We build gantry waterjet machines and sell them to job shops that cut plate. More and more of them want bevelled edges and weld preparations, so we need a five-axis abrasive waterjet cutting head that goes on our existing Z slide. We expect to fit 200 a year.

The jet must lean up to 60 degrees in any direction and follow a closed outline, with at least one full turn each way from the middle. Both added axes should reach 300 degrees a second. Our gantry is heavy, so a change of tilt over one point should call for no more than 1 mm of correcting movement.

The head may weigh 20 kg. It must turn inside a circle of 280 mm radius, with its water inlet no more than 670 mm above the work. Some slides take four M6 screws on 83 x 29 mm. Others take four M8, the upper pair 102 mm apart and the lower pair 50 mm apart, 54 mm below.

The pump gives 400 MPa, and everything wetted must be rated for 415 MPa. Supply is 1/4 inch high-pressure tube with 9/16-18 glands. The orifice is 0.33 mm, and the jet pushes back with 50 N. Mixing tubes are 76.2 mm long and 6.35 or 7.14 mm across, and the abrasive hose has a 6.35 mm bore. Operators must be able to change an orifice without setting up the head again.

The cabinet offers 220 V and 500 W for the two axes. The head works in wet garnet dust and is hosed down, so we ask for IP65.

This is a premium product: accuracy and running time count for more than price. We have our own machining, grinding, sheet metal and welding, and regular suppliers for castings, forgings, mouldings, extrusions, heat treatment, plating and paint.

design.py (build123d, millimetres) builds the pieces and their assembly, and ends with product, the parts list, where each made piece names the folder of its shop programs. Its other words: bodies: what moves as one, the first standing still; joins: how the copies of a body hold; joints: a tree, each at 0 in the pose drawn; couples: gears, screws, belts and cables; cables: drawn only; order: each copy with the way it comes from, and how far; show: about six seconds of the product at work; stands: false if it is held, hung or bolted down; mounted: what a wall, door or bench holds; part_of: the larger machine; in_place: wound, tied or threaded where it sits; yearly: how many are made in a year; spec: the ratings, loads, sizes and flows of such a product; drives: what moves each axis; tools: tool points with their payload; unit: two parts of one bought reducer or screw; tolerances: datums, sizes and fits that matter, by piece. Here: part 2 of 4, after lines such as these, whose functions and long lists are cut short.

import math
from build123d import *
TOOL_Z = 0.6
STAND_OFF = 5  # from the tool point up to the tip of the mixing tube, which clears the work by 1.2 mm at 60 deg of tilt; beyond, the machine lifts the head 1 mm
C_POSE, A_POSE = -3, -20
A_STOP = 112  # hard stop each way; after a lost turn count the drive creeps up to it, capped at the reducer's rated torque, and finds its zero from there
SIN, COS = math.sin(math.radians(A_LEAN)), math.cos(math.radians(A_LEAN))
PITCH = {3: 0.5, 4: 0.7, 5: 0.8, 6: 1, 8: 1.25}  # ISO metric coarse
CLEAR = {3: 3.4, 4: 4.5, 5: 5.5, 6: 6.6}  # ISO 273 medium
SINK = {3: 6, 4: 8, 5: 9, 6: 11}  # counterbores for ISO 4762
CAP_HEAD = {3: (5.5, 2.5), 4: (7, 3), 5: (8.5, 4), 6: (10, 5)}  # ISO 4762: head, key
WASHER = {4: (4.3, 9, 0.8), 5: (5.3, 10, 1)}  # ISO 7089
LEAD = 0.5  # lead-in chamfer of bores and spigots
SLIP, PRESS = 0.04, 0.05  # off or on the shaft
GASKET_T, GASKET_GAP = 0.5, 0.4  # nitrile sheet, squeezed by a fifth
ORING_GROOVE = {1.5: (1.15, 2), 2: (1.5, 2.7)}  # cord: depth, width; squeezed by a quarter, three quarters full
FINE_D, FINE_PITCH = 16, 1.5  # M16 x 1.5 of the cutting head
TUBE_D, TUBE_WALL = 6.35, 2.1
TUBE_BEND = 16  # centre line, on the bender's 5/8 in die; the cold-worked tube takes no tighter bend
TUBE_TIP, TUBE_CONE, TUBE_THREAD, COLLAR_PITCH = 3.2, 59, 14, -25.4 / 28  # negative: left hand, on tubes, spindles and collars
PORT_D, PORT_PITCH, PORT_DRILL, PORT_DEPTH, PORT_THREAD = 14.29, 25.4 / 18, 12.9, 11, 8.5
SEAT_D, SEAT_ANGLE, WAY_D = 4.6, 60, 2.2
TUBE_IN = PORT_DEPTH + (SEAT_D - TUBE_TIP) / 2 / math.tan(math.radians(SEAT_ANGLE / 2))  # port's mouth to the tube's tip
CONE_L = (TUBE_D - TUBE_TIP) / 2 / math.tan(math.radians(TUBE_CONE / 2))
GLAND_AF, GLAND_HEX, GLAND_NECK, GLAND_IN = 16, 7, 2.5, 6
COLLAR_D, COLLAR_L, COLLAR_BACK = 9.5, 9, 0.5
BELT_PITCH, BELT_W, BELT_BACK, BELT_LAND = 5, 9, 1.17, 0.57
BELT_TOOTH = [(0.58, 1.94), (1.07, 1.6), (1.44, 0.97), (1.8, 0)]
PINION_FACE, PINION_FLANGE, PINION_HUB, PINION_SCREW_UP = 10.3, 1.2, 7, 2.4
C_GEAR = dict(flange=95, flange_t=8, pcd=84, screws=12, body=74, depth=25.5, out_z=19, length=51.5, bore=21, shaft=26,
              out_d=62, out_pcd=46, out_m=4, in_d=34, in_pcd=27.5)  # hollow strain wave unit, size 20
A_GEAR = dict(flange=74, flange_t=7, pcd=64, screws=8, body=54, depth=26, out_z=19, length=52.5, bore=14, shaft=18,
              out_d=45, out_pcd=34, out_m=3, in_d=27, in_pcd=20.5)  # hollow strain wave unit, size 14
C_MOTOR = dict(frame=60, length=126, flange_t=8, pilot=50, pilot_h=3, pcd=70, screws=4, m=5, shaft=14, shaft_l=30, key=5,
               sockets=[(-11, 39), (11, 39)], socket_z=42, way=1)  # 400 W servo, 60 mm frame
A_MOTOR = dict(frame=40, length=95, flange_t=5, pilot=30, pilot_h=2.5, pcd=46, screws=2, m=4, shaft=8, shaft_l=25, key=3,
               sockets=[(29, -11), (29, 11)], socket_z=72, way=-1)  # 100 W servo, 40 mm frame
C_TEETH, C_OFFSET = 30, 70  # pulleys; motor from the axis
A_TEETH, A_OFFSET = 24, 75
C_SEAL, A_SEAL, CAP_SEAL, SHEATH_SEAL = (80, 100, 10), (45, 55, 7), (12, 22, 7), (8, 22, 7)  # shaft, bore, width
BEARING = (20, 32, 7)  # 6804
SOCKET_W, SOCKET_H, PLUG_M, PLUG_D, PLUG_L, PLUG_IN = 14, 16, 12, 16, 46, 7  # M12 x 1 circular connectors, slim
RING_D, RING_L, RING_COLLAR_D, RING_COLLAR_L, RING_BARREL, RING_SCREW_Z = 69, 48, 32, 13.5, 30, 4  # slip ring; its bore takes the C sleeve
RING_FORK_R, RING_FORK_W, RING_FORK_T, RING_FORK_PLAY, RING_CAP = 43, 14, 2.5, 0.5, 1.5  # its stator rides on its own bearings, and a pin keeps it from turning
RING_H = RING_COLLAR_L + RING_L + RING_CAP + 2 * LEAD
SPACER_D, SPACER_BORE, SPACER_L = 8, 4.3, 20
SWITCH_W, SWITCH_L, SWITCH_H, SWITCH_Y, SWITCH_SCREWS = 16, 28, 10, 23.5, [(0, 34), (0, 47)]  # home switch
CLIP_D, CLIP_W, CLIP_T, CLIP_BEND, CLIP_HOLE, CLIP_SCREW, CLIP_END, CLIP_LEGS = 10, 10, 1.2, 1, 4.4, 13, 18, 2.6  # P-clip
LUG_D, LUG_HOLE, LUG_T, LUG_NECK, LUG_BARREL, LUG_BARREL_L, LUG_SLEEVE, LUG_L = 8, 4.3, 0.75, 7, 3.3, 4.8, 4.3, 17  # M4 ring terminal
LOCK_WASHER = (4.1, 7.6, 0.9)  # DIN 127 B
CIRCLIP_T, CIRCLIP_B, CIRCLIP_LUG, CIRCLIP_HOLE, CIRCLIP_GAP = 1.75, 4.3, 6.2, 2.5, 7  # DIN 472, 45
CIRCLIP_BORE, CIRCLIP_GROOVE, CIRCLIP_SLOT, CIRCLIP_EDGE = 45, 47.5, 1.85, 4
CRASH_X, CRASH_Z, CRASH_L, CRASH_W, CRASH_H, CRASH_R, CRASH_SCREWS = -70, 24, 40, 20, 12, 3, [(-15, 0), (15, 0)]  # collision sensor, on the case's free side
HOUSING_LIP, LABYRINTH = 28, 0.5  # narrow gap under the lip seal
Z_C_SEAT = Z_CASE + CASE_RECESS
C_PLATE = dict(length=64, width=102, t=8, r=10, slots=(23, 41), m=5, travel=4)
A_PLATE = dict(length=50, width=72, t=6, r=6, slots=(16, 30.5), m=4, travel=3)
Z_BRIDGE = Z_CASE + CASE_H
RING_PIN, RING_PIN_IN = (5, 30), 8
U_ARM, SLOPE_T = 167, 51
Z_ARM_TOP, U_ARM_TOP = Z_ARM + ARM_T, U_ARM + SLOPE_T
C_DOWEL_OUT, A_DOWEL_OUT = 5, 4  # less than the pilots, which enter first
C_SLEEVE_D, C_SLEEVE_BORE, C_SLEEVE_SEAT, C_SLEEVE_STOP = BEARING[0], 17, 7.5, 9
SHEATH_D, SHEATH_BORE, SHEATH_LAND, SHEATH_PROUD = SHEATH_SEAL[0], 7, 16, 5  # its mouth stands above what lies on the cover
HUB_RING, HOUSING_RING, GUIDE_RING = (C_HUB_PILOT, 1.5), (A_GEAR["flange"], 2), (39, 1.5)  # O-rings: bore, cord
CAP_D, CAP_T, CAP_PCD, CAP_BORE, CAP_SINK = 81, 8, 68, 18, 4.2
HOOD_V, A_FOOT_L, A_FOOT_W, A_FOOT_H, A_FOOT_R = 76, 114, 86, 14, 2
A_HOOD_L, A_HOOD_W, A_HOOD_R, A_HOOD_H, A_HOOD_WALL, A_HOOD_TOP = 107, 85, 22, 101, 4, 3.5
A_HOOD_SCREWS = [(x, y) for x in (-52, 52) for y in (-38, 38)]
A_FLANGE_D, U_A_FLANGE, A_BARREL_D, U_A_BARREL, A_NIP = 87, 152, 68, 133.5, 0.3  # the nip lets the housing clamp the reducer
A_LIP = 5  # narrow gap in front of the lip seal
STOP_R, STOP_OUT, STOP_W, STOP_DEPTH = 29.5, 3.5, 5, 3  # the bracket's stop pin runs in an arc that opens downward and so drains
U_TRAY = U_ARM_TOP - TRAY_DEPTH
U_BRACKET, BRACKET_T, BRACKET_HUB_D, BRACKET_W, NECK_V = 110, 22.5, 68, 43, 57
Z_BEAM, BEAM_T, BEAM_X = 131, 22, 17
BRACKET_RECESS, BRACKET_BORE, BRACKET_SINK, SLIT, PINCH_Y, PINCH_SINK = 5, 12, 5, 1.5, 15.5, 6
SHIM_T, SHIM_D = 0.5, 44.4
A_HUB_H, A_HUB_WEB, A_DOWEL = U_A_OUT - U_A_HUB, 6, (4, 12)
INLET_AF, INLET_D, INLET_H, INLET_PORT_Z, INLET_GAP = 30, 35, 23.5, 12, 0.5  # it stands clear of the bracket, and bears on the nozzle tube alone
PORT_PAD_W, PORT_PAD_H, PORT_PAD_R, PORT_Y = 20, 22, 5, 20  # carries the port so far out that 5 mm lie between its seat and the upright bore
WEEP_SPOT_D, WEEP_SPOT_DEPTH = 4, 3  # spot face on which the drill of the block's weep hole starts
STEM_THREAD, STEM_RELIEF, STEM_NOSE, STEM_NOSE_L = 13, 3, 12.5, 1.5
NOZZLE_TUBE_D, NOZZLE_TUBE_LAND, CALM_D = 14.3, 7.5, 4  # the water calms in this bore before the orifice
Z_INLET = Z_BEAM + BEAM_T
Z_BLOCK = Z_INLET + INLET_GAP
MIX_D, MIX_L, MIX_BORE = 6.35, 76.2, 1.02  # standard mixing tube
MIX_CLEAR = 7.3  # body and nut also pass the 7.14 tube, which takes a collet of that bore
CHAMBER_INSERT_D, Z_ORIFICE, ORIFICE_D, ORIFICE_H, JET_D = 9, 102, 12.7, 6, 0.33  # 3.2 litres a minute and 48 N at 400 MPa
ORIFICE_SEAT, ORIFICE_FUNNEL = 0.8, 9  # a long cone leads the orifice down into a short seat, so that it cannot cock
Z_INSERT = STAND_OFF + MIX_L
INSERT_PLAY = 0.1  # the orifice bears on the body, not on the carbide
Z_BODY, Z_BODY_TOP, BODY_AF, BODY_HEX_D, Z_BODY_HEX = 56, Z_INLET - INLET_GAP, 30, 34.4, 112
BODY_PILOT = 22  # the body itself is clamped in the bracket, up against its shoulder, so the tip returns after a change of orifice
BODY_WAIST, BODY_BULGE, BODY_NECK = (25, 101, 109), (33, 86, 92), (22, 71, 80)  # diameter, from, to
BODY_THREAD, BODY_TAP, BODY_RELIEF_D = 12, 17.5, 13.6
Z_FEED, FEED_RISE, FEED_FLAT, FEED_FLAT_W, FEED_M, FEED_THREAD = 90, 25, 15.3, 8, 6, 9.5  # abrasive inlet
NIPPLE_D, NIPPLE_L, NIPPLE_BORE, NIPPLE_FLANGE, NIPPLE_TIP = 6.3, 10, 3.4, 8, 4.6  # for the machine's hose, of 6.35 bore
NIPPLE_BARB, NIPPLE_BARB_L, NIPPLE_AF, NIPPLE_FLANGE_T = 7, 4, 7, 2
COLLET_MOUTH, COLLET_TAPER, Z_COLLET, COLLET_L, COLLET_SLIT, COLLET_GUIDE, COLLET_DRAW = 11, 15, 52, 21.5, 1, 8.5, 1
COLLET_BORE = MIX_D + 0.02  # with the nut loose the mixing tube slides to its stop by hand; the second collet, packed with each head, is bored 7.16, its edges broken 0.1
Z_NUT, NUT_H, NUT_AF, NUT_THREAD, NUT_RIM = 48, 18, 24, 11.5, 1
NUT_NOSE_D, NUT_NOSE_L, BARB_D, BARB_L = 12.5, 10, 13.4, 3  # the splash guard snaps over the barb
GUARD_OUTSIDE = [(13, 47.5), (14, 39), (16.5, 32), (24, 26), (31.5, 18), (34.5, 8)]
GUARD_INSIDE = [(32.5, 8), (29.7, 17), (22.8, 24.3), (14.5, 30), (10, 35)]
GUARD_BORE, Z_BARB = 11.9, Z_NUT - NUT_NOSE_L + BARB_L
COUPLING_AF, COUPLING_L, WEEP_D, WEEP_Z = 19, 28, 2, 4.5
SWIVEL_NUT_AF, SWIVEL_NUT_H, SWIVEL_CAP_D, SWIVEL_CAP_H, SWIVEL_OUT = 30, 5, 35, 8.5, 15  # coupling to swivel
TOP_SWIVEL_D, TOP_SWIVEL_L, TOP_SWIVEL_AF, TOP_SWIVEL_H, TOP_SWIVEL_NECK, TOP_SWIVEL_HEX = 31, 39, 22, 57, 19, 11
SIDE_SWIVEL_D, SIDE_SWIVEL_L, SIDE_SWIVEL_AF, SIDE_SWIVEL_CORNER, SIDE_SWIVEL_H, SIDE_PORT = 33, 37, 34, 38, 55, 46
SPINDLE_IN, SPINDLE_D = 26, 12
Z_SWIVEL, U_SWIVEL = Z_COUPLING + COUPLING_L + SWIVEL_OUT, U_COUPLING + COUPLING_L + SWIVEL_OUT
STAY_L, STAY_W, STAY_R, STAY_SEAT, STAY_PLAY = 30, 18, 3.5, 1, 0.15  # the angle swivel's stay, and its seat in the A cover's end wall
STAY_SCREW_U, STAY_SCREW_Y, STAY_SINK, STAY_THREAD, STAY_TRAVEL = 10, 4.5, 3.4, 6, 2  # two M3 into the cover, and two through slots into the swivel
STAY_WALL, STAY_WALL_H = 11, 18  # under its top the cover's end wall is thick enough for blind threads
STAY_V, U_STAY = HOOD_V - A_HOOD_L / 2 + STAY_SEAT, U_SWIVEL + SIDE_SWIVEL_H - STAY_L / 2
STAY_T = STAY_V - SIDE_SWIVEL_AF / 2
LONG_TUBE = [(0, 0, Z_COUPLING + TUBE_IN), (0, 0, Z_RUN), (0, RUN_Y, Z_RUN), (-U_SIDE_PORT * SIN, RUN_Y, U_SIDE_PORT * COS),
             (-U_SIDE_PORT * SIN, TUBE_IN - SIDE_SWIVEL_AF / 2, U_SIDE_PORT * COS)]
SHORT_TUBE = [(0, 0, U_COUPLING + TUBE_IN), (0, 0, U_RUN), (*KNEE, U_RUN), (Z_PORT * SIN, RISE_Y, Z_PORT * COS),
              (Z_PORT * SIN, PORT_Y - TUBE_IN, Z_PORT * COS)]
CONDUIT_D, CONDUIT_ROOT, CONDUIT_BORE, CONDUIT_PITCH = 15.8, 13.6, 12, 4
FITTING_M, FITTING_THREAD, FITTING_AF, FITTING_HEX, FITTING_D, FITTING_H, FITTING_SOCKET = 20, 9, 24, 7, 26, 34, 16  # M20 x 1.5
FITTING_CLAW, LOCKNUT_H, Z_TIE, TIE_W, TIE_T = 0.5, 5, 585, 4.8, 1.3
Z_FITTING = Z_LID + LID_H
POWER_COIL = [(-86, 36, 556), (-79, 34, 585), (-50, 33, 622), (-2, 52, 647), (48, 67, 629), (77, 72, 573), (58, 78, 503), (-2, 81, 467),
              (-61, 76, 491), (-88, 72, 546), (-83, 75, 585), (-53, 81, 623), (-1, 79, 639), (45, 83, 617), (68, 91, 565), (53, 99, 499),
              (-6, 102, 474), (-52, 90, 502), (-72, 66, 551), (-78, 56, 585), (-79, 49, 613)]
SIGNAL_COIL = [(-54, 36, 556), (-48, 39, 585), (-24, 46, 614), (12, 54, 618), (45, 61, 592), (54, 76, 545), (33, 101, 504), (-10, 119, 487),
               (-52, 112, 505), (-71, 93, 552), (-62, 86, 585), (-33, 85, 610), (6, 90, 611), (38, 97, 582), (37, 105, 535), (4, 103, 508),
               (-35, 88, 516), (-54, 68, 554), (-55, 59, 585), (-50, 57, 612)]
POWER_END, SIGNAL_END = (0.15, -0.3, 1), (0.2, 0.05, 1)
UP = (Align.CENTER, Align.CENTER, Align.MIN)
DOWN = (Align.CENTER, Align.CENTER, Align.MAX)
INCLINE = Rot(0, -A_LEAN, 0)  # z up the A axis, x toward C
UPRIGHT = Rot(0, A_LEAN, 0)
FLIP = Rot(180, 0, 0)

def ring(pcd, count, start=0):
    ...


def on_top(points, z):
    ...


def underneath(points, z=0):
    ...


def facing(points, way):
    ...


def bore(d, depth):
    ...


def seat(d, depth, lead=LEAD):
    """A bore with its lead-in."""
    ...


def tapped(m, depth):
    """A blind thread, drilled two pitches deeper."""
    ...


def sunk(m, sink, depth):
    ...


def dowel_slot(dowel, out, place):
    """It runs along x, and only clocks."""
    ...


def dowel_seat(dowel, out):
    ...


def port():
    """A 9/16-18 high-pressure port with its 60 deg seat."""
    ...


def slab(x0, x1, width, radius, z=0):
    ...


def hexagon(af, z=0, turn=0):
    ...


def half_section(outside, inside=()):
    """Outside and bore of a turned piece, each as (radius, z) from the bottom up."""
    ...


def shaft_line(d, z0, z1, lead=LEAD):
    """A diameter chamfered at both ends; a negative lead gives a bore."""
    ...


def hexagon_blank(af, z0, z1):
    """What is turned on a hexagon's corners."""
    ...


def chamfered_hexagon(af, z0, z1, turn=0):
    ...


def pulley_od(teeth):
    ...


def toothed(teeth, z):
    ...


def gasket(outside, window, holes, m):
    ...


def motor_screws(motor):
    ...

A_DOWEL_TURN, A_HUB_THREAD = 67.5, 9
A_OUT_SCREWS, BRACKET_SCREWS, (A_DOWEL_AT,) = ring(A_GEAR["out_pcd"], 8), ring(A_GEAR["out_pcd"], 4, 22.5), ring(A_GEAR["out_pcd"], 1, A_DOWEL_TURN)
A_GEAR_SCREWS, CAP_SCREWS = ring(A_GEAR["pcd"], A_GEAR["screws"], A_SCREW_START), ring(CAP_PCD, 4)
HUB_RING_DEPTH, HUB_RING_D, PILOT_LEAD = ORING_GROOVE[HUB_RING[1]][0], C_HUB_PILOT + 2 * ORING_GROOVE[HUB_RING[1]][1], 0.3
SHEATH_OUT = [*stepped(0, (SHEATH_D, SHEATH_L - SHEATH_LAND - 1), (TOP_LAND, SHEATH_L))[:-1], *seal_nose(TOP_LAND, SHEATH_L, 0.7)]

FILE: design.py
def make_sheath():
    """Keeps the pressure tube from the electrics and carries the cover's lip seal. Open at both ends: drips and leaks run out under the arm, where they show."""
    with BuildPart() as sheath:
        revolve(half_section(SHEATH_OUT), Axis.Z)
        Hole(SHEATH_BORE / 2)
    return sheath.part


def a_foot():
    return slab(-A_FOOT_L / 2, A_FOOT_L / 2, A_FOOT_W, A_FOOT_R)


def a_hood_room(end_wall=A_HOOD_WALL):
    return slab(end_wall - A_HOOD_L / 2, A_HOOD_L / 2 - A_HOOD_WALL, A_HOOD_W - 2 * A_HOOD_WALL, A_HOOD_R - A_HOOD_WALL)


A_COVER_AT = Pos(HOOD_V, 0, U_ARM_TOP + GASKET_GAP)
STAY_AT = Pos(STAY_V, 0, U_STAY) * Rot(0, -90, 0)  # x up the A axis, z from the cover to the swivel
STAY_IN_COVER = A_COVER_AT.inverse() * STAY_AT
STAY_HOLES, STAY_SLOTS = ([(x, y) for y in (-STAY_SCREW_Y, STAY_SCREW_Y)] for x in (-STAY_SCREW_U, STAY_SCREW_U))


def make_a_cover():
    with BuildPart() as cover:
        extrude(a_foot(), A_FOOT_H)
        extrude(slab(-A_HOOD_L / 2, A_HOOD_L / 2, A_HOOD_W, A_HOOD_R), A_HOOD_H)
        extrude(a_hood_room(), A_HOOD_H - STAY_WALL_H, mode=Mode.SUBTRACT)
        extrude(a_hood_room(STAY_WALL), A_HOOD_H - A_HOOD_TOP, mode=Mode.SUBTRACT)
        with underneath(A_HOOD_SCREWS):
            bore(CLEAR[4], A_FOOT_H)
        extrude(STAY_IN_COVER * stay_outline(STAY_PLAY), STAY_SEAT, mode=Mode.SUBTRACT)
        with Locations(STAY_IN_COVER):
            with on_top(STAY_HOLES, 0):
                tapped(3, STAY_THREAD)
    return cover.part


def stay_outline(play=0):
    return slab(-STAY_L / 2 - play, STAY_L / 2 + play, STAY_W + 2 * play, STAY_R + play)


def make_swivel_stay():
    """Takes the angle swivel's weight and seal friction into the A cover. Its slots are screwed tight after the glands, so that it strains neither tube."""
    with BuildPart() as stay:
        extrude(stay_outline(), STAY_T)
        chamfer(stay.edges().group_by(Axis.Z)[-1], LEAD)
        chamfer(stay.edges().group_by(Axis.Z)[0], PILOT_LEAD)
        with on_top(STAY_HOLES, STAY_T):
            sunk(3, STAY_SINK, STAY_T)
        for width, depth in ((SINK[3], STAY_SINK), (CLEAR[3], STAY_T)):
            with BuildSketch():
                with Locations(STAY_SLOTS):
                    SlotCenterToCenter(STAY_TRAVEL, width)
            extrude(amount=depth, mode=Mode.SUBTRACT)
    return stay.part


def make_a_gasket():
    return gasket(a_foot(), a_hood_room(), A_HOOD_SCREWS, 4)


CAP_OUT = shaft_line(CAP_D - 2 * SLIP, 0, CAP_T, 0.3)
CAP_IN = [(CAP_BORE / 2, 0), (CAP_BORE / 2, CAP_T - CAP_SEAL[2]), (CAP_SEAL[1] / 2, CAP_T - CAP_SEAL[2]), *shaft_line(CAP_SEAL[1], 0, CAP_T, -LEAD)[2:]]


def make_rear_cap():
    """It is bedded in flange sealant, which also fills its seam where the A gasket crosses it."""
    with BuildPart() as cap:
        revolve(half_section(CAP_OUT, CAP_IN), Axis.Z)
        with on_top(CAP_SCREWS, CAP_T):
            sunk(4, CAP_SINK, CAP_T)
    return cap.part


A_HOUSING_H, A_HOUSING_STEP, A_HOUSING_SEAT = U_ARM - A_NIP - U_A_BARREL, U_A_FLANGE - U_A_BARREL, U_ARM - A_GEAR["flange_t"] - U_A_BARREL
A_HOUSING_THREAD, STOP_ARC = 5.3, 2 * (A_STOP - math.degrees((STOP_W - A_DOWEL[0]) / 2 / STOP_R))
A_RING_R, A_RING_FLOOR = A_GEAR["flange"] / 2 + ORING_GROOVE[HOUSING_RING[1]][1], A_HOUSING_H + A_NIP - ORING_GROOVE[HOUSING_RING[1]][0]
A_HOUSING_OUT = [*shaft_line(A_BARREL_D, 0, 1)[:2], (A_BARREL_D / 2, A_HOUSING_STEP), *shaft_line(A_FLANGE_D, A_HOUSING_STEP, A_HOUSING_H)]
A_HOUSING_IN = [*shaft_line(A_SEAL[0] + 2 * LABYRINTH, 0, 1, -0.3)[:2], (A_SEAL[0] / 2 + LABYRINTH, A_LIP), (A_SEAL[1] / 2, A_LIP), *shaft_line(A_SEAL[1], 0, A_HOUSING_SEAT, -LEAD)[2:],
                (A_GEAR["flange"] / 2 + PRESS, A_HOUSING_SEAT), *shaft_line(A_GEAR["flange"] + 2 * PRESS, 0, A_RING_FLOOR, -0.3)[2:], (A_RING_R, A_RING_FLOOR), (A_RING_R, A_HOUSING_H)]


def make_a_housing():
    with BuildPart() as housing:
        revolve(half_section(A_HOUSING_OUT, A_HOUSING_IN), Axis.Z)
        with on_top(A_GEAR_SCREWS, A_HOUSING_SEAT):
            tapped(3, A_HOUSING_THREAD)
        with BuildSketch():
            SlotArc(Edge.make_circle(STOP_R, start_angle=-STOP_ARC / 2, end_angle=STOP_ARC / 2), STOP_W)
        extrude(amount=STOP_DEPTH, mode=Mode.SUBTRACT)
    return housing.part


# ---------------------------------------------------------------- bracket and cutting head: made pieces
JET_IN_BRACKET = Pos(0, 0, -U_BRACKET) * UPRIGHT  # the jet's frame, seen from the bracket's inner face on A
BRACKET_KNEE, BRACKET_CREST = (Z_BEAM - U_BRACKET * COS) / SIN, (Z_INLET - (U_BRACKET + BRACKET_T) * COS) / SIN  # its creases
PINCH_THREAD = 11


def make_nozzle_bracket():
    def side(x, z):
        p = (JET_IN_BRACKET * Pos(x, 0, z)).position
        return p.X, p.Z

    r, reach = BRACKET_HUB_D / 2, side(BEAM_X, Z_INLET)[0]
    touch = math.atan2(BRACKET_W / 2, NECK_V) + math.acos(r / math.hypot(NECK_V, BRACKET_W / 2))  # where the neck leaves the hub
    flank = [(r * math.cos(touch), r * math.sin(touch)), (NECK_V, BRACKET_W / 2), (reach, BRACKET_W / 2)]
    with BuildPart() as bracket:
        with BuildSketch(Plane.XZ):
            Polygon((-r, 0), (BRACKET_KNEE, 0), side(BEAM_X, Z_BEAM), side(BEAM_X, Z_INLET), (BRACKET_CREST, BRACKET_T), (-r, BRACKET_T), align=None)
        extrude(amount=BRACKET_HUB_D, both=True)
        with BuildSketch():
            Circle(r)
            Polygon(*[(x, -y) for x, y in flank], *flank[::-1], align=None)
        extrude(amount=BRACKET_HUB_D, both=True, mode=Mode.INTERSECT)
        with Locations((0, 0, BRACKET_T)):
            seat(A_SEAL[0], BRACKET_RECESS)
            bore(BRACKET_BORE, BRACKET_T)
        dowel_slot(A_DOWEL, A_DOWEL_OUT, Pos(*A_DOWEL_AT, BRACKET_T - BRACKET_RECESS) * Rot(0, 0, A_DOWEL_TURN))
        with on_top([(STOP_R, 0)], BRACKET_T):
            dowel_seat(A_DOWEL, STOP_OUT)
        with underneath(BRACKET_SCREWS):
            sunk(4, BRACKET_SINK, BRACKET_T)
        with Locations(JET_IN_BRACKET):
            with underneath([(0, 0)], Z_BEAM):
                seat(BODY_PILOT, BEAM_T)
            with Locations((0, 0, Z_INLET)):
                Box(SLIT, BRACKET_W, BEAM_T, align=(Align.CENTER, Align.MIN, Align.MAX), mode=Mode.SUBTRACT)
            with facing([(BEAM_X, PINCH_Y, Z_BEAM + BEAM_T / 2)], (1, 0, 0)):
                sunk(5, PINCH_SINK, BEAM_X)
            with facing([(0, PINCH_Y, Z_BEAM + BEAM_T / 2)], (1, 0, 0)):
                tapped(5, PINCH_THREAD)
    return bracket.part


def make_bracket_shim():
    with BuildPart() as shim:
        Cylinder(SHIM_D / 2, SHIM_T, align=UP)
        Hole(BRACKET_BORE / 2)
        with on_top([*BRACKET_SCREWS, A_DOWEL_AT], SHIM_T):
            bore(CLEAR[4], SHIM_T)
    return shim.part


STEM_THREAD_END = -STEM_RELIEF - STEM_THREAD
STEM_L = STEM_NOSE_L - STEM_THREAD_END
STEM_BORE_L = STEM_L + INLET_PORT_Z + WAY_D / 2
STEM_OUT = [(STEM_NOSE / 2, -STEM_L), (STEM_NOSE / 2, STEM_THREAD_END), *shaft_line(FINE_D, STEM_THREAD_END, -STEM_RELIEF, 1.2), (BODY_RELIEF_D / 2, 0)]
INLET_OUT = [(INLET_D / 2, 0), *shaft_line(INLET_D, 0, INLET_H, 1)[2:]]
INLET_WEEP, INLET_WEEP_DEPTH = (-INLET_AF / 2, PORT_Y - COUPLING_L / 2 + WEEP_Z, INLET_PORT_Z), (INLET_AF - PORT_DRILL) / 2 + 1


def make_inlet_block():
    with BuildPart() as block:
        revolve(half_section(STEM_OUT + INLET_OUT), Axis.Z)
        Box(INLET_AF, INLET_AF, 2 * INLET_H, mode=Mode.INTERSECT)
        with BuildSketch() as plan:  # pad for the port
            Circle(INLET_D / 2)
            Rectangle(INLET_AF, INLET_AF, mode=Mode.INTERSECT)
            Polygon((-INLET_AF / 2, 0), (INLET_AF / 2, 0), (PORT_PAD_W / 2, PORT_Y), (-PORT_PAD_W / 2, PORT_Y), align=None)
            fillet(plan.vertices().filter_by(lambda v: INLET_AF / 3 < v.Y < INLET_AF / 2), PORT_PAD_R)
        extrude(amount=PORT_PAD_H)
        with facing([(0, PORT_Y, INLET_PORT_Z)], (0, 1, 0)):
            port()
            bore(WAY_D, PORT_Y)
        with facing([INLET_WEEP], (-1, 0, 0)):  # a leak at the cone drains here and does not load the gland
            bore(WEEP_SPOT_D, WEEP_SPOT_DEPTH)
            bore(WEEP_D, INLET_WEEP_DEPTH)
        with underneath([(0, 0)], -STEM_L):
            bore(CALM_D, STEM_BORE_L)
    return block.part


Z_NOZZLE_TUBE = Z_ORIFICE + ORIFICE_H
NOZZLE_TUBE_L = Z_BLOCK - STEM_L - Z_NOZZLE_TUBE
NOZZLE_TUBE_OUT = shaft_line(NOZZLE_TUBE_D, 0, NOZZLE_TUBE_L, (NOZZLE_TUBE_D - NOZZLE_TUBE_LAND) / 2)


def make_nozzle_tube():
    """Clamped between the inlet block's stem and the orifice. It carries both sealing lands, and is changed when they are worn."""
    with BuildPart() as tube:
        revolve(half_section(NOZZLE_TUBE_OUT), Axis.Z)
        Hole(CALM_D / 2)
    return tube.part


BODY_H, BODY_SHOULDER, BODY_LEDGE, COLLET_SLOPE = Z_BODY_TOP - Z_BODY, Z_BEAM - Z_BODY, Z_ORIFICE - Z_BODY, math.tan(math.radians(COLLET_TAPER))
BODY_OUT = [*shaft_line(FINE_D, 0, BODY_THREAD, 1.2), (BODY_RELIEF_D / 2, BODY_NECK[1] - Z_BODY),
            *[(d / 2, z - Z_BODY) for d, *span in (BODY_NECK, BODY_BULGE, BODY_WAIST) for z in span],
            (BODY_HEX_D / 2, Z_BODY_HEX - Z_BODY), *shaft_line(BODY_HEX_D, 0, BODY_SHOULDER, 1.5)[2:],
            ((BODY_PILOT - SLIP) / 2, BODY_SHOULDER), *shaft_line(BODY_PILOT - SLIP, 0, BODY_H)[2:]]
BODY_CORE, GUIDE_END, INSERT_SEAT = FINE_D - FINE_PITCH, Z_COLLET + COLLET_L + COLLET_DRAW - Z_BODY, Z_INSERT - INSERT_PLAY - Z_BODY
BODY_WEEP, BODY_WEEP_DEPTH = (0, BODY_WAIST[0] / 2, BODY_LEDGE + ORIFICE_H), (BODY_WAIST[0] - ORIFICE_D) / 2 + 1

BODY_IN = [(COLLET_MOUTH / 2, 0), (COLLET_GUIDE / 2, (COLLET_MOUTH - COLLET_GUIDE) / 2 / COLLET_SLOPE), (COLLET_GUIDE / 2, GUIDE_END), (MIX_CLEAR / 2, GUIDE_END), (MIX_CLEAR / 2, INSERT_SEAT),
           (CHAMBER_INSERT_D / 2, INSERT_SEAT), (CHAMBER_INSERT_D / 2, BODY_LEDGE), (ORIFICE_D / 2, BODY_LEDGE), (ORIFICE_D / 2, BODY_LEDGE + ORIFICE_SEAT),
           (BODY_CORE / 2, BODY_LEDGE + ORIFICE_FUNNEL), (BODY_CORE / 2, BODY_H - BODY_TAP), (FINE_D / 2, BODY_H - BODY_TAP), (FINE_D / 2, BODY_H)]
FEED = Pos(0, 0, Z_FEED - Z_BODY) * Rot(90 - FEED_RISE, 0, 0)  # z runs out along the abrasive nipple


def make_head_body():
    with BuildPart() as body:
        revolve(half_section(BODY_OUT, BODY_IN), Axis.Z)
        with BuildSketch(Plane.XY.offset(BODY_WAIST[2] - Z_BODY)):  # spanner flats
            Circle(BODY_HEX_D)
            RegularPolygon(BODY_AF / 2, 6, major_radius=False, rotation=30, mode=Mode.SUBTRACT)
        extrude(amount=BODY_H, mode=Mode.SUBTRACT)
        with Locations(FEED * Pos(0, 0, FEED_FLAT)):
            Box(BODY_HEX_D, FEED_FLAT_W, FEED_FLAT, align=UP, mode=Mode.SUBTRACT)
            bore(FEED_M, FEED_THREAD)
            bore(FEED_M - PITCH[FEED_M], FEED_FLAT - 2)
        with facing([BODY_WEEP], (0, 1, 0)):  # a leak at either end of the nozzle tube drains here and does not load the thread
            bore(WEEP_D, BODY_WEEP_DEPTH)
    return body.part


NIPPLE_THREAD, NIPPLE_NECK, NIPPLE_IN_L = 6, 2, FEED_FLAT - 3.5
NIPPLE_OUT = [(NIPPLE_TIP / 2, -NIPPLE_IN_L), (NIPPLE_TIP / 2, -NIPPLE_NECK - NIPPLE_THREAD), *shaft_line(FEED_M, -NIPPLE_NECK - NIPPLE_THREAD, -NIPPLE_NECK, (FEED_M - NIPPLE_TIP) / 2)[1:],
              (NIPPLE_TIP / 2, 0), (NIPPLE_FLANGE / 2, 0), (NIPPLE_FLANGE / 2, NIPPLE_FLANGE_T), (NIPPLE_D / 2, NIPPLE_FLANGE_T),
              (NIPPLE_D / 2, NIPPLE_L - NIPPLE_BARB_L), (NIPPLE_BARB / 2, NIPPLE_L - NIPPLE_BARB_L), (NIPPLE_BARB / 2, NIPPLE_L - NIPPLE_BARB_L + 0.3), (NIPPLE_D / 2 - 0.3, NIPPLE_L)]
NIPPLE_IN = [(NIPPLE_BORE / 2, -NIPPLE_IN_L), (NIPPLE_BORE / 2, NIPPLE_L)]


def make_abrasive_nipple():
    with BuildPart() as nipple:
        revolve(half_section(NIPPLE_OUT, NIPPLE_IN), Axis.Z)
        with BuildSketch():  # spanner flats
            Circle(NIPPLE_FLANGE)
            Rectangle(NIPPLE_AF, 2 * NIPPLE_FLANGE, mode=Mode.SUBTRACT)
        extrude(amount=NIPPLE_FLANGE_T, mode=Mode.SUBTRACT)
    return nipple.part


def collet_radius(z):
    return COLLET_MOUTH / 2 - (Z_COLLET + z - Z_BODY) * COLLET_SLOPE


COLLET_PILOT = COLLET_GUIDE - SLIP  # keeps the mixing tube in line with the orifice
COLLET_OUT = [(collet_radius(2) - 0.3, 0), (collet_radius(2), 0.3), (collet_radius(2), 2), (COLLET_PILOT / 2, (collet_radius(0) - COLLET_PILOT / 2) / COLLET_SLOPE),
              *shaft_line(COLLET_PILOT, 0, COLLET_L, 0.3)[2:]]
COLLET_IN = shaft_line(COLLET_BORE, 0, COLLET_L, -0.3)


def make_collet():
    with BuildPart() as collet:
        revolve(half_section(COLLET_OUT, COLLET_IN), Axis.Z)
        Box(COLLET_MOUTH, COLLET_SLIT, COLLET_L, align=(Align.MIN, Align.CENTER, Align.MIN), mode=Mode.SUBTRACT)
    return collet.part


NUT_FLOOR = Z_COLLET - Z_NUT
NUT_OUT = [(BARB_D / 2 - 1, -NUT_NOSE_L), (BARB_D / 2, Z_BARB - Z_NUT - 0.5), (BARB_D / 2, Z_BARB - Z_NUT), (NUT_NOSE_D / 2, Z_BARB - Z_NUT), (NUT_NOSE_D / 2, 0),
           *hexagon_blank(NUT_AF, 0, NUT_H - NUT_RIM), (NUT_AF / 2 - 0.3, NUT_H)]


def make_nozzle_nut():
    with BuildPart() as nut:
        extrude(hexagon(NUT_AF, -NUT_NOSE_L), NUT_NOSE_L + NUT_H)
        revolve(half_section(NUT_OUT), Axis.Z, mode=Mode.INTERSECT)
        with Locations((0, 0, NUT_H)):
            bore(FINE_D, NUT_THREAD)
            bore(FINE_D - FINE_PITCH, NUT_H - NUT_FLOOR)
            bore(MIX_CLEAR, NUT_H + NUT_NOSE_L)
    return nut.part


def make_splash_guard():
    """Built about the tool point."""
    with BuildPart() as guard:
        with BuildSketch(Plane.XZ):
            with BuildLine():
                Spline(*GUARD_OUTSIDE)
                Line(GUARD_OUTSIDE[-1], GUARD_INSIDE[0])
                Spline(*GUARD_INSIDE)
                Polyline(GUARD_INSIDE[-1], (BARB_D / 2 + 0.5, Z_BARB), (GUARD_BORE / 2, Z_BARB), (GUARD_BORE / 2, GUARD_OUTSIDE[0][1]), GUARD_OUTSIDE[0])
            make_face()
        revolve(axis=Axis.Z)
    return guard.part


# ---------------------------------------------------------------- water line: made pieces
def water_tube(points):
    a, b, y, z = map(Vector, (*points[:2], *points[-2:]))
    with BuildPart() as tube:
        with BuildLine() as path:
            FilletPolyline(*points, radius=TUBE_BEND)
        with BuildSketch(Plane(a, z_dir=b - a)):
            Circle(TUBE_D / 2)
            Circle(TUBE_D / 2 - TUBE_WALL, mode=Mode.SUBTRACT)
        sweep(path=path.wire())
        for end in (Plane(a, z_dir=b - a), Plane(z, z_dir=y - z)):  # the sealing cones
            with BuildSketch(Plane(end.location * Rot(90, 0, 0))):
                Polygon((TUBE_TIP / 2, 0), (TUBE_D - TUBE_TIP / 2, 0), (TUBE_D - TUBE_TIP / 2, 2 * CONE_L), align=None)
            revolve(axis=Axis(end.origin, end.z_dir), mode=Mode.SUBTRACT)
    return tube.part


def make_long_tube():
    return water_tube(LONG_TUBE)


def make_short_tube():
    return water_tube(SHORT_TUBE)


# ---------------------------------------------------------------- bought: water fittings
def make_coupling():
    with BuildPart() as coupling:
        add(chamfered_hexagon(COUPLING_AF, 0, COUPLING_L))
        with Locations(Pos(0, 0, COUPLING_L), FLIP):
            port()
            bore(WAY_D, COUPLING_L / 2)
        with facing([(0, -COUPLING_AF / 2, COUPLING_L / 2 + z) for z in (-WEEP_Z, WEEP_Z)], (0, -1, 0)):  # weep holes
            bore(WEEP_D, COUPLING_AF / 4)
    return coupling.part


def make_gland():
    """Origin at the port's mouth."""
    with BuildPart() as gland:
        add(chamfered_hexagon(GLAND_AF, GLAND_NECK, GLAND_NECK + GLAND_HEX))
        revolve(half_section([*shaft_line(PORT_D, -GLAND_IN, 1.2, 1), (PORT_D / 2 - 1, GLAND_NECK)]), Axis.Z)
        with underneath([(0, 0)], -GLAND_IN):
            bore(COLLAR_D + 0.2, GLAND_IN + COLLAR_BACK)
            bore(TUBE_D + 0.15, GLAND_IN + GLAND_NECK + GLAND_HEX)
    return gland.part


def make_collar():
    """Origin at the port's mouth."""
    with BuildPart() as collar:
        revolve(half_section(shaft_line(COLLAR_D, COLLAR_BACK - COLLAR_L, COLLAR_BACK, 0.3)), Axis.Z)
        Hole(TUBE_D / 2)
    return collar.part


def swivel_case(d, length):
    with BuildPart(mode=Mode.PRIVATE) as case:
        add(chamfered_hexagon(SWIVEL_NUT_AF, 0, 2 * SWIVEL_NUT_H))
        revolve(half_section([*shaft_line(SWIVEL_CAP_D, SWIVEL_NUT_H, SWIVEL_NUT_H + SWIVEL_CAP_H - 1.5), (d / 2 - 1, SWIVEL_NUT_H + SWIVEL_CAP_H - 1.5),
                              (d / 2 - 1, SWIVEL_NUT_H + SWIVEL_CAP_H), *shaft_line(d, SWIVEL_NUT_H + SWIVEL_CAP_H, length)[1:]]), Axis.Z)
        with underneath([(0, 0)]):
            bore(TUBE_D + 0.1, SPINDLE_IN)
        with underneath([(0, 0)], SWIVEL_NUT_H):  # the spindle's thrust collar runs in here
            bore(SPINDLE_D + 0.1, SWIVEL_CAP_H)
    return case.part


def make_straight_swivel():
    with BuildPart() as case:
        add(swivel_case(TOP_SWIVEL_D, TOP_SWIVEL_L))
        with Locations((0, 0, TOP_SWIVEL_L)):
            Cylinder(TOP_SWIVEL_NECK / 2, TOP_SWIVEL_H - TOP_SWIVEL_L, align=UP)
        add(chamfered_hexagon(TOP_SWIVEL_AF, TOP_SWIVEL_H - TOP_SWIVEL_HEX, TOP_SWIVEL_H))
        with Locations((0, 0, TOP_SWIVEL_H)):
            port()
            bore(WAY_D, TOP_SWIVEL_H)
    return case.part


SWIVEL_MOUNTS = [(SIDE_SWIVEL_AF / 2, y, U_STAY + u - U_SWIVEL) for u, y in STAY_SLOTS]


def make_angle_swivel():
    with BuildPart() as case:
        add(swivel_case(SIDE_SWIVEL_D, SIDE_SWIVEL_L + 1))
        revolve(half_section(shaft_line(SIDE_SWIVEL_CORNER, SIDE_SWIVEL_L, SIDE_SWIVEL_H)), Axis.Z)
        with BuildSketch(Plane.XY.offset(SIDE_SWIVEL_L)):
            Circle(SIDE_SWIVEL_CORNER)
            Rectangle(SIDE_SWIVEL_AF, SIDE_SWIVEL_AF, mode=Mode.SUBTRACT)
        extrude(amount=SIDE_SWIVEL_H, mode=Mode.SUBTRACT)
        with facing([(0, -SIDE_SWIVEL_AF / 2, SIDE_PORT)], (0, -1, 0)):
            port()
            bore(WAY_D, SIDE_SWIVEL_AF / 2)
        with underneath([(0, 0)]):
            bore(WAY_D + 0.2, SIDE_PORT + WAY_D)
        with facing(SWIVEL_MOUNTS, (1, 0, 0)):  # mounting threads in the flat that faces the A cover
            tapped(3, STAY_THREAD)
    return case.part


def make_swivel_spindle():
    tip, low, high = -SWIVEL_OUT - TUBE_IN, SWIVEL_NUT_H + 0.05, SWIVEL_NUT_H + SWIVEL_CAP_H - 0.05
    with BuildPart() as spindle:
        revolve(half_section([(TUBE_TIP / 2, tip), (TUBE_D / 2, tip + CONE_L), (TUBE_D / 2, low), (SPINDLE_D / 2, low), (SPINDLE_D / 2, high),
                              (TUBE_D / 2, high), (TUBE_D / 2, SPINDLE_IN - 0.05)]), Axis.Z)
        Hole(WAY_D / 2)
    return spindle.part


def make_orifice():
    with BuildPart() as orifice:
        revolve(half_section(shaft_line(ORIFICE_D - SLIP, 0, ORIFICE_H, 0.3), [(1.5, 0), (0.5, ORIFICE_H - 1), (JET_D / 2, ORIFICE_H - 1), (JET_D / 2, ORIFICE_H)]), Axis.Z)
    return orifice.part


def make_mixing_chamber():
    length = Z_ORIFICE - Z_INSERT
    with BuildPart() as insert:
        revolve(half_section(shaft_line(CHAMBER_INSERT_D - 2 * INSERT_PLAY, 0, length, 0.2), [(2, 0), (2.75, 5), (2.75, length - 3), (1.5, length)]), Axis.Z)
        with Locations(Pos(0, 0, Z_BODY - Z_INSERT) * FEED * Pos(0, 0, FEED_FLAT)):
            bore(NIPPLE_TIP + 0.2, FEED_FLAT)
    return insert.part


def make_mixing_tube():
    with BuildPart() as tube:
        revolve(half_section([(1.5, 0), (MIX_D / 2, 6), *shaft_line(MIX_D, 0, MIX_L, 0.3)[2:]], [(MIX_BORE / 2, 0), (MIX_BORE / 2, MIX_L - 8), (2, MIX_L)]), Axis.Z)
    return tube.part


# ---------------------------------------------------------------- bought: drive units
def reducer_housing(g):
    """The flange seats on z = 0 and the output looks up."""
    with BuildPart() as case:
        revolve(half_section(shaft_line(g["body"], -g["depth"], g["out_z"] - 1, 0.8)), Axis.Z)
        Cylinder(g["flange"] / 2, g["flange_t"], align=UP)
        with on_top(ring(g["pcd"], g["screws"]), g["flange_t"]):
            bore(3.5, g["flange_t"])
        with Locations((0, 0, g["out_z"])):
            bore(g["out_d"] + 0.9, g["out_z"] - 2)
        Hole(g["shaft"] / 2 + 0.45)
    return case.part


def reducer_output(g):
    with BuildPart() as disc:
        revolve(half_section(shaft_line(g["out_d"], 2.3, g["out_z"])), Axis.Z)
        with on_top(ring(g["out_pcd"], 8), g["out_z"]):
            bore(g["out_m"], 1.5 * g["out_m"])
        with Locations((0, 0, g["out_z"])):
            bore(g["shaft"] + 5, 1)
        Hole(g["shaft"] / 2 + 0.45)
    return disc.part


def reducer_input(g):
    low = g["out_z"] + 1 - g["length"]
    with BuildPart() as shaft:
        with Locations((0, 0, low)):
            Cylinder(g["shaft"] / 2, g["length"], align=UP)
            Cylinder(g["in_d"] / 2, -g["depth"] - 0.4 - low, align=UP)
        with underneath(ring(g["in_pcd"], 6), low):
            bore(3, 4.5)
        Hole(g["bore"] / 2)
    return shaft.part


def make_c_reducer():
    return reducer_housing(C_GEAR)


def make_c_reducer_output():
    return reducer_output(C_GEAR)


def make_c_reducer_input():
    return reducer_input(C_GEAR)


def make_a_reducer():
    return reducer_housing(A_GEAR)


def make_a_reducer_output():
    return reducer_output(A_GEAR)


def make_a_reducer_input():
    return reducer_input(A_GEAR)


def motor_case(m):
    """The flange seats on z = 0, the shaft points down; brake and encoder fill the upper part."""
    with BuildPart() as case:
        extrude(slab(-m["frame"] / 2, m["frame"] / 2, m["frame"], m["m"] - 1), m["length"])
        with BuildSketch(Plane.XY.offset(m["flange_t"])):  # room for the screws and their key
            with PolarLocations(m["pcd"] / 2 + m["m"], 4, 45):
                SlotCenterToCenter(2 * m["m"], SINK[m["m"]] + 1)
        extrude(amount=m["length"], mode=Mode.SUBTRACT)
        with BuildSketch(Plane.XY.offset(0.55 * m["length"]), Plane.XY.offset(0.8 * m["length"])):  # joints of brake and encoder
            Rectangle(m["frame"] + 1, m["frame"] + 1)
            Rectangle(m["frame"] - 1, m["frame"] - 1, mode=Mode.SUBTRACT)
        extrude(amount=0.6, mode=Mode.SUBTRACT)
        Cylinder((m["pilot"] - SLIP) / 2, m["pilot_h"], align=DOWN)
        with on_top(motor_screws(m), m["flange_t"]):
            bore(CLEAR[m["m"]], m["flange_t"])
        for x, y in m["sockets"]:  # angled sockets for power and encoder
            inward = (-2, 0) if abs(x) > abs(y) else (0, -2)
            with Locations((x, y, m["socket_z"]), (x + inward[0], y + inward[1], m["socket_z"])):
                Box(SOCKET_W, SOCKET_W, SOCKET_H)
            with Locations((x, y, m["socket_z"] + m["way"] * (SOCKET_H + PLUG_IN) / 2)):
                Cylinder(PLUG_M / 2, PLUG_IN)
        with underneath([(0, 0)], -m["pilot_h"]):
            bore(m["shaft"] + 0.2, m["length"] / 2)
    return case.part


def motor_shaft(m):
    with BuildPart() as shaft:
        revolve(half_section(shaft_line(m["shaft"] - 0.01, -m["shaft_l"], m["length"] / 2 - m["pilot_h"] - 0.2)), Axis.Z)
        with BuildSketch(Plane.YZ.offset(m["shaft"] / 2 - m["key"] * 0.6)):  # its parallel key
            with Locations((0, -m["shaft_l"] / 2 - 1.5)):
                SlotOverall(m["shaft_l"] - 7, m["key"], rotation=90)
        extrude(amount=m["key"])
    return shaft.part


def make_c_motor():
    return motor_case(C_MOTOR)


def make_c_motor_shaft():
    return motor_shaft(C_MOTOR)


def make_a_motor():
    return motor_case(A_MOTOR)


def make_a_motor_shaft():
    return motor_shaft(A_MOTOR)


PINION_SCREW_Z = PINION_FACE / 2 + PINION_FLANGE + PINION_SCREW_UP


def pinion_hub(teeth):
    return round(pulley_od(teeth)) - 12


def motor_pulley(teeth, m):
    """Origin in the middle of the teeth, hub up; the set screw stands across the keyway."""
    with BuildPart() as pulley:
        extrude(toothed(teeth, 0), PINION_FACE / 2, both=True)
        with Locations(Pos(0, 0, PINION_FACE / 2), Pos(0, 0, -PINION_FACE / 2) * FLIP):
            Cylinder(pulley_od(teeth) / 2 + 2.3, PINION_FLANGE, align=UP)
        with Locations((0, 0, PINION_FACE / 2 + PINION_FLANGE)):
            Cylinder(pinion_hub(teeth) / 2, PINION_HUB, align=UP)
        Hole(m["shaft"] / 2)
        Box(m["shaft"] / 2 + 0.46 * m["key"], m["key"], 4 * PINION_FACE, align=(Align.MIN, Align.CENTER, Align.CENTER), mode=Mode.SUBTRACT)
        with facing([(0, pinion_hub(teeth) / 2, PINION_SCREW_Z)], (0, 1, 0)):
            bore(4, pinion_hub(teeth) / 2)
    return pulley.part


def make_c_motor_pulley():
    return motor_pulley(C_TEETH, C_MOTOR)


def make_a_motor_pulley():
    return motor_pulley(A_TEETH, A_MOTOR)


def belt(teeth, centres):
    """Round two equal pulleys, at the origin and at x = centres."""
    r = teeth * BELT_PITCH / (2 * math.pi)
    half_loop = centres + math.pi * r

    def point(s, h):
        side, s = divmod(s, half_loop)
        t = max(s - centres, 0) / r
        x, y = min(s, centres) + (r + h) * math.sin(t), (r + h) * math.cos(t)
        return (centres - x, -y) if side % 2 else (x, y)

    flank = [(u, -BELT_LAND - depth) for u, depth in BELT_TOOTH]
    tooth = [(-u, h) for u, h in flank[::-1]] + flank
    with BuildPart() as loop:
        with BuildSketch():
            with Locations((centres / 2, 0)):
                SlotCenterToCenter(centres, 2 * (r + BELT_BACK))
            Polygon(*[point((k + 0.5) * BELT_PITCH + u, h) for k in range(round(2 * half_loop / BELT_PITCH)) for u, h in tooth][::-1], align=None, mode=Mode.SUBTRACT)
        extrude(amount=BELT_W / 2, both=True)
    return loop.part


def make_c_belt():
    return belt(C_TEETH, C_OFFSET)


def make_a_belt():
    return belt(A_TEETH, A_OFFSET)


def make_lip_seal(d, od, w):
    """The air side, with its dust lip, lies on z = 0."""
    r, h = d / 2, (od - d) / 2
    case = [(0.93, 0), (1, 0.1), (1, 0.9), (0.93, 1), (0.76, 1), (0.72, 0.95), (0.72, 0.28)]
    lip = [(0.3, 0.28), (0.25, 0.42), (0.38, 0.6), (0.38, 0.88), (0.3, 0.95), (0.23, 0.95), (0, 0.72), (0.2, 0.28), (0.2, 0.19), (0, 0.1), (0, 0.04), (0.22, 0.02), (0.22, 0)]
    with BuildPart() as seal:
        with BuildSketch(Plane.XZ):
            Polygon(*[(r + a * h, b * w) for a, b in case], *[(r + a * w, b * w) for a, b in lip], align=None)
        revolve(axis=Axis.Z)
    return seal.part


def make_o_ring(inside, cord):
    with BuildPart() as o_ring:
        Torus((inside + cord) / 2, cord / 2)
    return o_ring.part


def make_bearing_ring(inside, outside):
    with BuildPart() as race:
        revolve(half_section(shaft_line(outside, 0, BEARING[2], 0.3), shaft_line(inside, 0, BEARING[2], -0.3)), Axis.Z)
    return race.part


# ---------------------------------------------------------------- bought: electrics
def make_slip_ring():
    z = RING_COLLAR_L + LEAD
    with BuildPart() as stator:
        with BuildSketch(Plane.XY.offset(z)):  # torque fork
            Rectangle(RING_FORK_W, RING_FORK_R + RING_PIN[0], align=(Align.CENTER, Align.MAX))
            with Locations((0, -RING_FORK_R - RING_PIN[0] / 2)):
                SlotCenterToCenter(2 * RING_PIN[0], RING_PIN[0] + RING_FORK_PLAY, rotation=90, mode=Mode.SUBTRACT)
        extrude(amount=RING_FORK_T)
        with Locations((0, 0, z)):
            Cylinder(RING_D / 2, RING_L, align=UP)
        Hole(RING_BARREL / 2 + 0.1)
    return stator.part


RING_SCREW_WAYS = [(0, 1, 0), (1, 0, 0)]  # the home switch's target; a set screw


def make_slip_ring_rotor():
    """Its leads leave the upper face, and turn down into the open end of the C sleeve."""
    with BuildPart() as rotor:
        Cylinder(RING_COLLAR_D / 2, RING_COLLAR_L, align=UP)
        Cylinder(RING_BARREL / 2, RING_H, align=UP)
        with Locations((0, 0, RING_H)):
            Cylinder(RING_COLLAR_D / 2 + 1, RING_CAP, align=DOWN)
        with underneath([(0, 0)]):
            seat(C_SLEEVE_D, RING_H)
        for outward in RING_SCREW_WAYS:
            with facing([Vector(outward) * RING_COLLAR_D / 2 + (0, 0, RING_SCREW_Z)], outward):
                bore(4, RING_COLLAR_D / 2)
    return rotor.part


LINK_PLUG, LINK_WALL = 0.35, 2.8  # the plug's part of a connector's mated length; both walls


def make_connector(w, t, length):
    """Plug and socket of a wire-to-wire connector, mated on z = 0, with the plug above."""
    with BuildPart() as pair:
        Box(w, t, (1 - LINK_PLUG) * length, align=DOWN)
        Box(w - 1, t - 1, LINK_PLUG * length, align=UP)
        Box(w - LINK_WALL, t - LINK_WALL, 2 * length, mode=Mode.SUBTRACT)
        with BuildSketch(Plane.YZ):  # latch
            Polygon(*[(t / 2 + y, z) for y, z in ((-0.5, 2), (-0.5, 1), (0.9, 1), (0.9, -2.5), (0.1, -2.5), (0.9, -4), (1.6, -4), (1.6, 4.5), (0.9, 4.5), (0.9, 2))], align=None)
        extrude(amount=1.5, both=True)
    return pair.part


def make_home_switch():
    with BuildPart() as switch:
        with Locations((0, SWITCH_Y + SWITCH_L / 2)):
            Box(SWITCH_W, SWITCH_L, SWITCH_H, align=UP)
        chamfer(switch.edges().filter_by(Axis.Z), 1)
        with on_top(SWITCH_SCREWS, SWITCH_H):
            bore(CLEAR[3], SWITCH_H)
    return switch.part


def make_collision_sensor():
    with BuildPart() as sensor:
        extrude(slab(-CRASH_L / 2, CRASH_L / 2, CRASH_W, CRASH_R), CRASH_H)
        with Locations((0, 0, CRASH_H)):  # socket for the machine's own cable
            Cylinder(PLUG_M / 2, PLUG_IN, align=UP)
        with on_top(CRASH_SCREWS, CRASH_H):
            bore(CLEAR[4], CRASH_H)
    return sensor.part


def make_plug():
    with BuildPart() as plug:
        revolve(half_section([*shaft_line(PLUG_D, 0, 12), (7, 12), (7, PLUG_L - 12), (4.5, PLUG_L)]), Axis.Z)
        with underneath([(0, 0)]):
            bore(PLUG_M, PLUG_IN)
    return plug.part


def make_ring_terminal():
    with BuildPart() as lug:
        with BuildSketch():
            Circle(LUG_D / 2)
            Rectangle(LUG_NECK - 0.2, 0.85 * LUG_BARREL, align=(Align.MIN, Align.CENTER))
            Circle(LUG_HOLE / 2, mode=Mode.SUBTRACT)
        extrude(amount=LUG_T)
        with BuildSketch(Plane.YZ.offset(LUG_NECK - 0.8)):  # crimp barrel
            with Locations((0, LUG_BARREL / 2)):
                Circle(LUG_BARREL / 2)
                Circle(LUG_BARREL / 2 - LUG_T, mode=Mode.SUBTRACT)
        extrude(amount=LUG_BARREL_L)
    return lug.part


def make_terminal_sleeve():
    with BuildPart() as sleeve:
        with BuildSketch(Plane.YZ.offset(LUG_NECK)):
            with Locations((0, LUG_BARREL / 2)):
                Circle(LUG_SLEEVE / 2)
                Circle(LUG_BARREL / 2 + 0.03, mode=Mode.SUBTRACT)
        extrude(amount=LUG_L - LUG_NECK)
        fillet(sleeve.edges().filter_by(GeomType.CIRCLE).group_by(Axis.X)[-1].sort_by(SortBy.RADIUS)[-1], 0.2)
    return sleeve.part


def make_p_clip():
    """The leads run along y above the origin; the screw stands at +x."""
    r, b = (CLIP_D + CLIP_T) / 2, CLIP_BEND + CLIP_T / 2
    loop, leg = r + CLIP_T / 2, CLIP_LEGS - CLIP_T / 2
    fall = math.degrees(math.asin((loop - leg - b) / (r + b)))
    knee = (r + b) * math.cos(math.radians(fall))
    with BuildPart() as clip:
        with BuildLine(Plane.XZ) as path:
            Line((CLIP_END, CLIP_T / 2), (0, CLIP_T / 2))
            CenterArc((0, loop), r, -90, -270 - fall)
            CenterArc((knee, leg + b), b, 180 - fall, 90 + fall)
            Line((knee, leg), (CLIP_END, leg))
        with BuildSketch(Plane((CLIP_END, 0, CLIP_T / 2), (0, 1, 0), (-1, 0, 0))):
            Rectangle(CLIP_W, CLIP_T)
        sweep(path=path.line)
        with on_top([(CLIP_SCREW, 0)], CLIP_LEGS):
            bore(CLIP_HOLE, CLIP_LEGS)
        fillet(clip.edges().filter_by(Axis.Z).group_by(Axis.X)[-1], 0.4 * CLIP_W)
    return clip.part


def make_conduit_fitting():
    with BuildPart() as fitting:
        add(chamfered_hexagon(FITTING_AF, 0, FITTING_HEX))
        revolve(half_section([*shaft_line(FITTING_M, -FITTING_THREAD, 0, 0.8)[:2], (FITTING_M / 2, FITTING_HEX + 3),
                              *shaft_line(FITTING_D, FITTING_HEX + 3, FITTING_H)[:2], *shaft_line(FITTING_D, 0, FITTING_H, 2.5)[2:]]), Axis.Z)
        with BuildSketch(Plane.XY.offset(FITTING_HEX + 6)):  # grip flutes
            with PolarLocations(FITTING_D / 2, 10):
                Rectangle(2, 4)
        extrude(amount=FITTING_H, mode=Mode.SUBTRACT)
        with Locations((0, 0, FITTING_H)):
            bore(CONDUIT_D, FITTING_SOCKET)
        with BuildSketch(Plane.XZ):  # claw ring that drops behind a rib
            with Locations((CONDUIT_D / 2, FITTING_H - CONDUIT_PITCH)):
                Polygon((0.1, -0.9), (0.1, 1.4), (-FITTING_CLAW, 0), (-FITTING_CLAW, -0.3), align=None)
        revolve(axis=Axis.Z)
        Hole(CONDUIT_BORE / 2)
    return fitting.part


def make_locknut():
    with BuildPart() as nut:
        add(chamfered_hexagon(FITTING_AF, -LOCKNUT_H, 0, 30))
        Hole(FITTING_M / 2)
    return nut.part


def conduit_way(coil, end):
    """From the floor of one fitting's socket to the other's."""
    start, out = Vector(*coil[0][:2], Z_FITTING + FITTING_H - FITTING_SOCKET), Vector(end).normalized()
    with BuildLine(mode=Mode.PRIVATE) as way:
        Line(start, coil[0])
        Spline(*coil, tangents=((0, 0, 1), out), tangent_scalars=(1, 1))
        Line(coil[-1], Vector(coil[-1]) + out * FITTING_SOCKET)
    return way.wire()


def conduit(coil, end):
    way = conduit_way(coil, end)
    count = 2 * round(way.length / CONDUIT_PITCH)
    across, planes = Vector(1, 0, 0), []
    for k in range(count + 1):
        along = way % (k / count)
        across = (across - along * across.dot(along)).normalized()
        planes.append(Plane(way @ (k / count), across, along))
    ribs = [Wire.make_circle((CONDUIT_D if k % 2 else CONDUIT_ROOT) / 2, p) for k, p in enumerate(planes)]
    inside = [Wire.make_circle(CONDUIT_BORE / 2, p) for p in planes[:-2:2] + planes[-1:]]
    skins = [f for wires in (ribs, inside) for f in Solid.make_loft(wires, ruled=True).faces() if len(f.edges()) > 1]
    with BuildPart() as hose:
        add(Solid(Shell([*skins, Face(ribs[0], [inside[0]]), Face(ribs[-1], [inside[-1]])])).fix(), clean=False)
    return hose.part


def make_power_conduit():
    return conduit(POWER_COIL, POWER_END)


def make_signal_conduit():
    return conduit(SIGNAL_COIL, SIGNAL_END)


def make_cable_tie():
    strands = [p[:2] for p in POWER_COIL + SIGNAL_COIL if abs(p[2] - Z_TIE) < TIE_W and p[0] < 0]
    with BuildPart() as tie:
        with BuildSketch():
            with BuildLine():
                Polyline(*[strands[k] for k in (0, 3, 4, 1)], close=True)
            make_face()
            offset(amount=CONDUIT_D / 2 + 1.3 + TIE_T)
            offset(amount=-TIE_T, mode=Mode.SUBTRACT)
        extrude(amount=TIE_W / 2, both=True)
        with Locations((strands[0][0] + 12, strands[0][1] - 10.5), (strands[4][0] - 4, strands[4][1] + 11)):  # ratchet heads
            Box(8, 5.6, 8)
        with Locations((strands[0][0] + 12, strands[0][1] - 15), (strands[4][0] - 4, strands[4][1] + 15.5)):  # cut tails
            Box(TIE_T, 6, TIE_W)
    return tie.part

# ---------------------------------------------------------------- bought: fasteners
def make_cap_screw(m, length):
    head, key = CAP_HEAD[m]
    with BuildPart() as screw:
        revolve(half_section([*shaft_line(m, -length, 0, 0.12 * m)[:2], (m / 2, 0), (head / 2, 0), *shaft_line(head, 0, m, 0.1 * m)[2:]]), Axis.Z)
        extrude(hexagon(key, m), -0.55 * m, mode=Mode.SUBTRACT)
    return screw.part


def make_pan_screw(length):
    with BuildPart() as screw:
        revolve(half_section([*shaft_line(4, -length, 0)[:2], (2, 0), (4, 0), (4, 3.1)]), Axis.Z)
        fillet(screw.edges().sort_by(Axis.Z)[-1], 1.7)
        with Locations(Pos(0, 0, 3.1), Pos(0, 0, 3.1) * Rot(0, 0, 90)):
            Box(4.4, 1, 1.8, align=DOWN, mode=Mode.SUBTRACT)
    return screw.part


def make_set_screw():
    with BuildPart() as screw:
        revolve(half_section(shaft_line(4, -SET_SCREW_L, 0)[:2] + [(2, 0)]), Axis.Z)
        extrude(hexagon(2), -2.3, mode=Mode.SUBTRACT)
    return screw.part


def make_washer(m):
    with BuildPart() as washer:
        Cylinder(WASHER[m][1] / 2, WASHER[m][2], align=UP)
        Hole(WASHER[m][0] / 2)
    return washer.part


def make_lock_washer():
    with BuildPart() as washer:
        Cylinder(LOCK_WASHER[1] / 2, LOCK_WASHER[2], align=UP)
        Hole(LOCK_WASHER[0] / 2)
        Box(LOCK_WASHER[1], 0.3, LOCK_WASHER[2], align=(Align.MIN, Align.CENTER, Align.MIN), mode=Mode.SUBTRACT)
    return washer.part


def make_circlip():
    r = CIRCLIP_GROOVE / 2
    reach, across = r - CIRCLIP_LUG + CIRCLIP_HOLE, CIRCLIP_GAP / 2 + CIRCLIP_HOLE
    eyes = [(side * across, -math.sqrt(reach ** 2 - across ** 2)) for side in (-1, 1)]
    with BuildPart() as circlip:
        with BuildSketch():
            Circle(r)
            with Locations((0, -0.2 * CIRCLIP_B)):
                Circle(r - 0.8 * CIRCLIP_B, mode=Mode.SUBTRACT)
            with Locations(eyes):  # lugs for the pliers
                Circle(1.1 * CIRCLIP_HOLE)
                Circle(CIRCLIP_HOLE / 2, mode=Mode.SUBTRACT)
            Rectangle(CIRCLIP_GAP, 2 * r, align=(Align.CENTER, Align.MAX), mode=Mode.SUBTRACT)
        extrude(amount=CIRCLIP_T)
    return circlip.part


def make_spacer():
    with BuildPart() as spacer:
        Cylinder(SPACER_D / 2, SPACER_L, align=UP)
        Hole(SPACER_BORE / 2)
    return spacer.part


def make_dowel(d, length):
    with BuildPart() as pin:
        revolve(half_section(shaft_line(d, 0, length, 0.3)), Axis.Z)
    return pin.part


# ---------------------------------------------------------------- places
SET_SCREW_L, TARGET_SCREW_L, LID_SCREW_L = 6, 8, 55
BASE = Pos(0, 0, TOOL_Z)
ARM = BASE * Rot(0, 0, C_POSE)
SLOPE = ARM * INCLINE
HUB = SLOPE * Rot(0, 0, A_POSE)
JET = HUB * UPRIGHT
TIP = JET * Pos(0, 0, STAND_OFF)
C_UNIT, A_UNIT = Pos(0, 0, Z_C_SEAT) * FLIP, Pos(0, 0, U_ARM) * FLIP
A_PHASE = Rot(0, 0, 180 / A_TEETH)  # puts the A pulleys' grooves under the belt's teeth
C_DRIVE, A_DRIVE = BASE * Pos(-C_OFFSET, 0, 0), SLOPE * Pos(A_OFFSET, 0, 0)
Z_C_MOTOR, U_A_MOTOR = Z_BRIDGE + C_PLATE["t"], U_TRAY + A_PLATE["t"]
